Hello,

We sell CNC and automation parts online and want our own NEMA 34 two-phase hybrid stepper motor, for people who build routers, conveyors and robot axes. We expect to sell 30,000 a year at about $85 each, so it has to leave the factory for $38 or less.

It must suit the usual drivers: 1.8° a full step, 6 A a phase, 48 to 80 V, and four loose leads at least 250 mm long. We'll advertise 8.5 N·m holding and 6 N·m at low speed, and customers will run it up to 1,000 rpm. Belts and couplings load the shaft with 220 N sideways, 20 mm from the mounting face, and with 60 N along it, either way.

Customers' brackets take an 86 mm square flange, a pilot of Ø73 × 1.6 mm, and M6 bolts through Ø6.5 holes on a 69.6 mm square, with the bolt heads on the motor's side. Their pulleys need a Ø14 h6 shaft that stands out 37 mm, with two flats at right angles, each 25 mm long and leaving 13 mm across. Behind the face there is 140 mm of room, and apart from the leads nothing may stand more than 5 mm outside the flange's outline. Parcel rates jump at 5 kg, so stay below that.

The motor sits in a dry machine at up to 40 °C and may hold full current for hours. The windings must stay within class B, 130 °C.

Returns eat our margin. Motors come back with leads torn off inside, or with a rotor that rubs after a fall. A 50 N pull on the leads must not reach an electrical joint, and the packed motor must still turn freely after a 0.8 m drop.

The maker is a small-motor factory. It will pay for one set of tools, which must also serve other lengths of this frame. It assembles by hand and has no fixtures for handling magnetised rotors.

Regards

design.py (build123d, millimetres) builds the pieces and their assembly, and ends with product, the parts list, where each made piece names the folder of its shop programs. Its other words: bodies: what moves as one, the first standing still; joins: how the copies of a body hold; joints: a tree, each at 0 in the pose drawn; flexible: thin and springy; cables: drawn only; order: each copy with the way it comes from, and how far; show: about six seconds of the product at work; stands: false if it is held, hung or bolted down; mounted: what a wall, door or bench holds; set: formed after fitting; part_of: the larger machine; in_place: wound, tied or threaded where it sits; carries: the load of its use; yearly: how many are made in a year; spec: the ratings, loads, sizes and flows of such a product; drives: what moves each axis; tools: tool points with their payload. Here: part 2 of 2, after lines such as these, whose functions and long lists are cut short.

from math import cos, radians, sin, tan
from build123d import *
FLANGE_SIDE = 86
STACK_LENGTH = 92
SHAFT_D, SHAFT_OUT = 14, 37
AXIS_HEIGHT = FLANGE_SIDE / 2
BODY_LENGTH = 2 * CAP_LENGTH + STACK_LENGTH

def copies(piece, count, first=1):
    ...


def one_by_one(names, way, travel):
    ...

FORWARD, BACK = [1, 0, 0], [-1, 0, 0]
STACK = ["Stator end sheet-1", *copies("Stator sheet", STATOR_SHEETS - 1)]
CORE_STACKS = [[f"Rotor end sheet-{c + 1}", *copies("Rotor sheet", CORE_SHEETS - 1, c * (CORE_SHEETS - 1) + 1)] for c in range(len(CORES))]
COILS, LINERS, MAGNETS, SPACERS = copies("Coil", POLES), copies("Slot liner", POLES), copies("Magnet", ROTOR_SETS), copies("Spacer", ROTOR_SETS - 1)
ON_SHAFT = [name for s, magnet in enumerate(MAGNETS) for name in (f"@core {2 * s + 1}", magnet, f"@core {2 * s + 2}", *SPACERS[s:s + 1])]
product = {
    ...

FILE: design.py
    "order": [
        {"group": "stator", "steps": [
            *one_by_one(STACK, BACK, 5),
            {"put": LINERS, "from": BACK, "travel": STACK_LENGTH + 5},
            {"put": ["Front insulator-1"], "from": FORWARD, "travel": 15},
            {"put": ["Insulator-1"], "from": BACK, "travel": 15},
            {"put": COILS, "in_place": "wound"},  # the winder strips each tail, draws it into its clip and cuts it to length
            {"put": ["Connection board-1"], "from": BACK, "travel": 15},  # then the pins are staked, and coil tails and leads are soldered
            {"put": copies("Lacing", 2), "in_place": "tied"}]},
        *[{"group": f"core {c + 1}", "steps": one_by_one(stack, FORWARD if c % 2 else BACK, 5)} for c, stack in enumerate(CORE_STACKS)],
        {"group": "rotor", "steps": [
            {"put": ["Shaft-1"]},
            *[{"put": [name], "from": BACK, "travel": 115} for name in ON_SHAFT],
            # The stack cures under a light clamp against the collar. Then the rotor, still unmagnetised, is ground, washed and oiled.
            {"put": ["Bearing inner ring-1", "Bearing outer ring-1"], "from": FORWARD, "travel": 60},
            {"put": ["Bearing inner ring-2", "Bearing outer ring-2"], "from": BACK, "travel": 25}]},
        {"put": ["Rear cap-1"]},
        {"put": ["Insulating ring-1"], "from": FORWARD, "travel": 25},
        {"put": ["Wave washer-1"], "from": FORWARD, "travel": 25},
        {"put": ["Shim-1"], "from": FORWARD, "travel": 25},
        {"put": ["Grommet-1"], "from": FORWARD, "travel": 25},  # it hangs on the stator's leads by now
        {"put": ["@stator"], "from": FORWARD, "travel": 30},
        {"put": ["@rotor"], "from": FORWARD, "travel": 125},  # unmagnetised, on a guide pin that meets its tail through the rear cap's centre hole
        {"put": ["Front cap-1"], "from": FORWARD, "travel": 65},
        {"put": copies("Spring washer", 4), "from": FORWARD, "travel": 15},
        {"put": copies("Tie screw", 4), "from": FORWARD, "travel": 125},  # crosswise, to 1.3 N m
        # The closed motor is magnetised by one axial pulse in a solenoid, and tested.
        {"put": ["Label-1"], "from": [0, -1, 0], "travel": 10},
    ],
    "show": [
        {"move": {"shaft": 90}, "seconds": 0.8},
        {"move": {"shaft": 180}, "seconds": 0.8},
        {"move": {"shaft": 900}, "seconds": 2.2, "steady": True},
        {"move": {"shaft": 0}, "seconds": 2.2},
    ],
    "carries": [{"on": ["Shaft-1"], "newtons": 220}],
    "stands": False,
    "mounted": ["Front cap-1"],
    "part_of": "CNC machine or robot axis",
    "spec": {
        "grams": 4300,
        "size": [BODY_LENGTH + SHAFT_OUT, FLANGE_SIDE, None],
        "mates": [["Front cap-1", "NEMA 34"]],
        "volts": 48,
        "watts": 36,  # the windings' heat at standstill
        "loads": [
            {"on": "Shaft-1", "newtons": 220, "way": [0, 0, -1], "at": [20, 0, AXIS_HEIGHT]},
            {"on": "Shaft-1", "newtons": 60, "way": BACK, "at": [SHAFT_OUT, 0, AXIS_HEIGHT]},
            {"joint": "shaft", "newton_metres": 8.5}],
    },
}
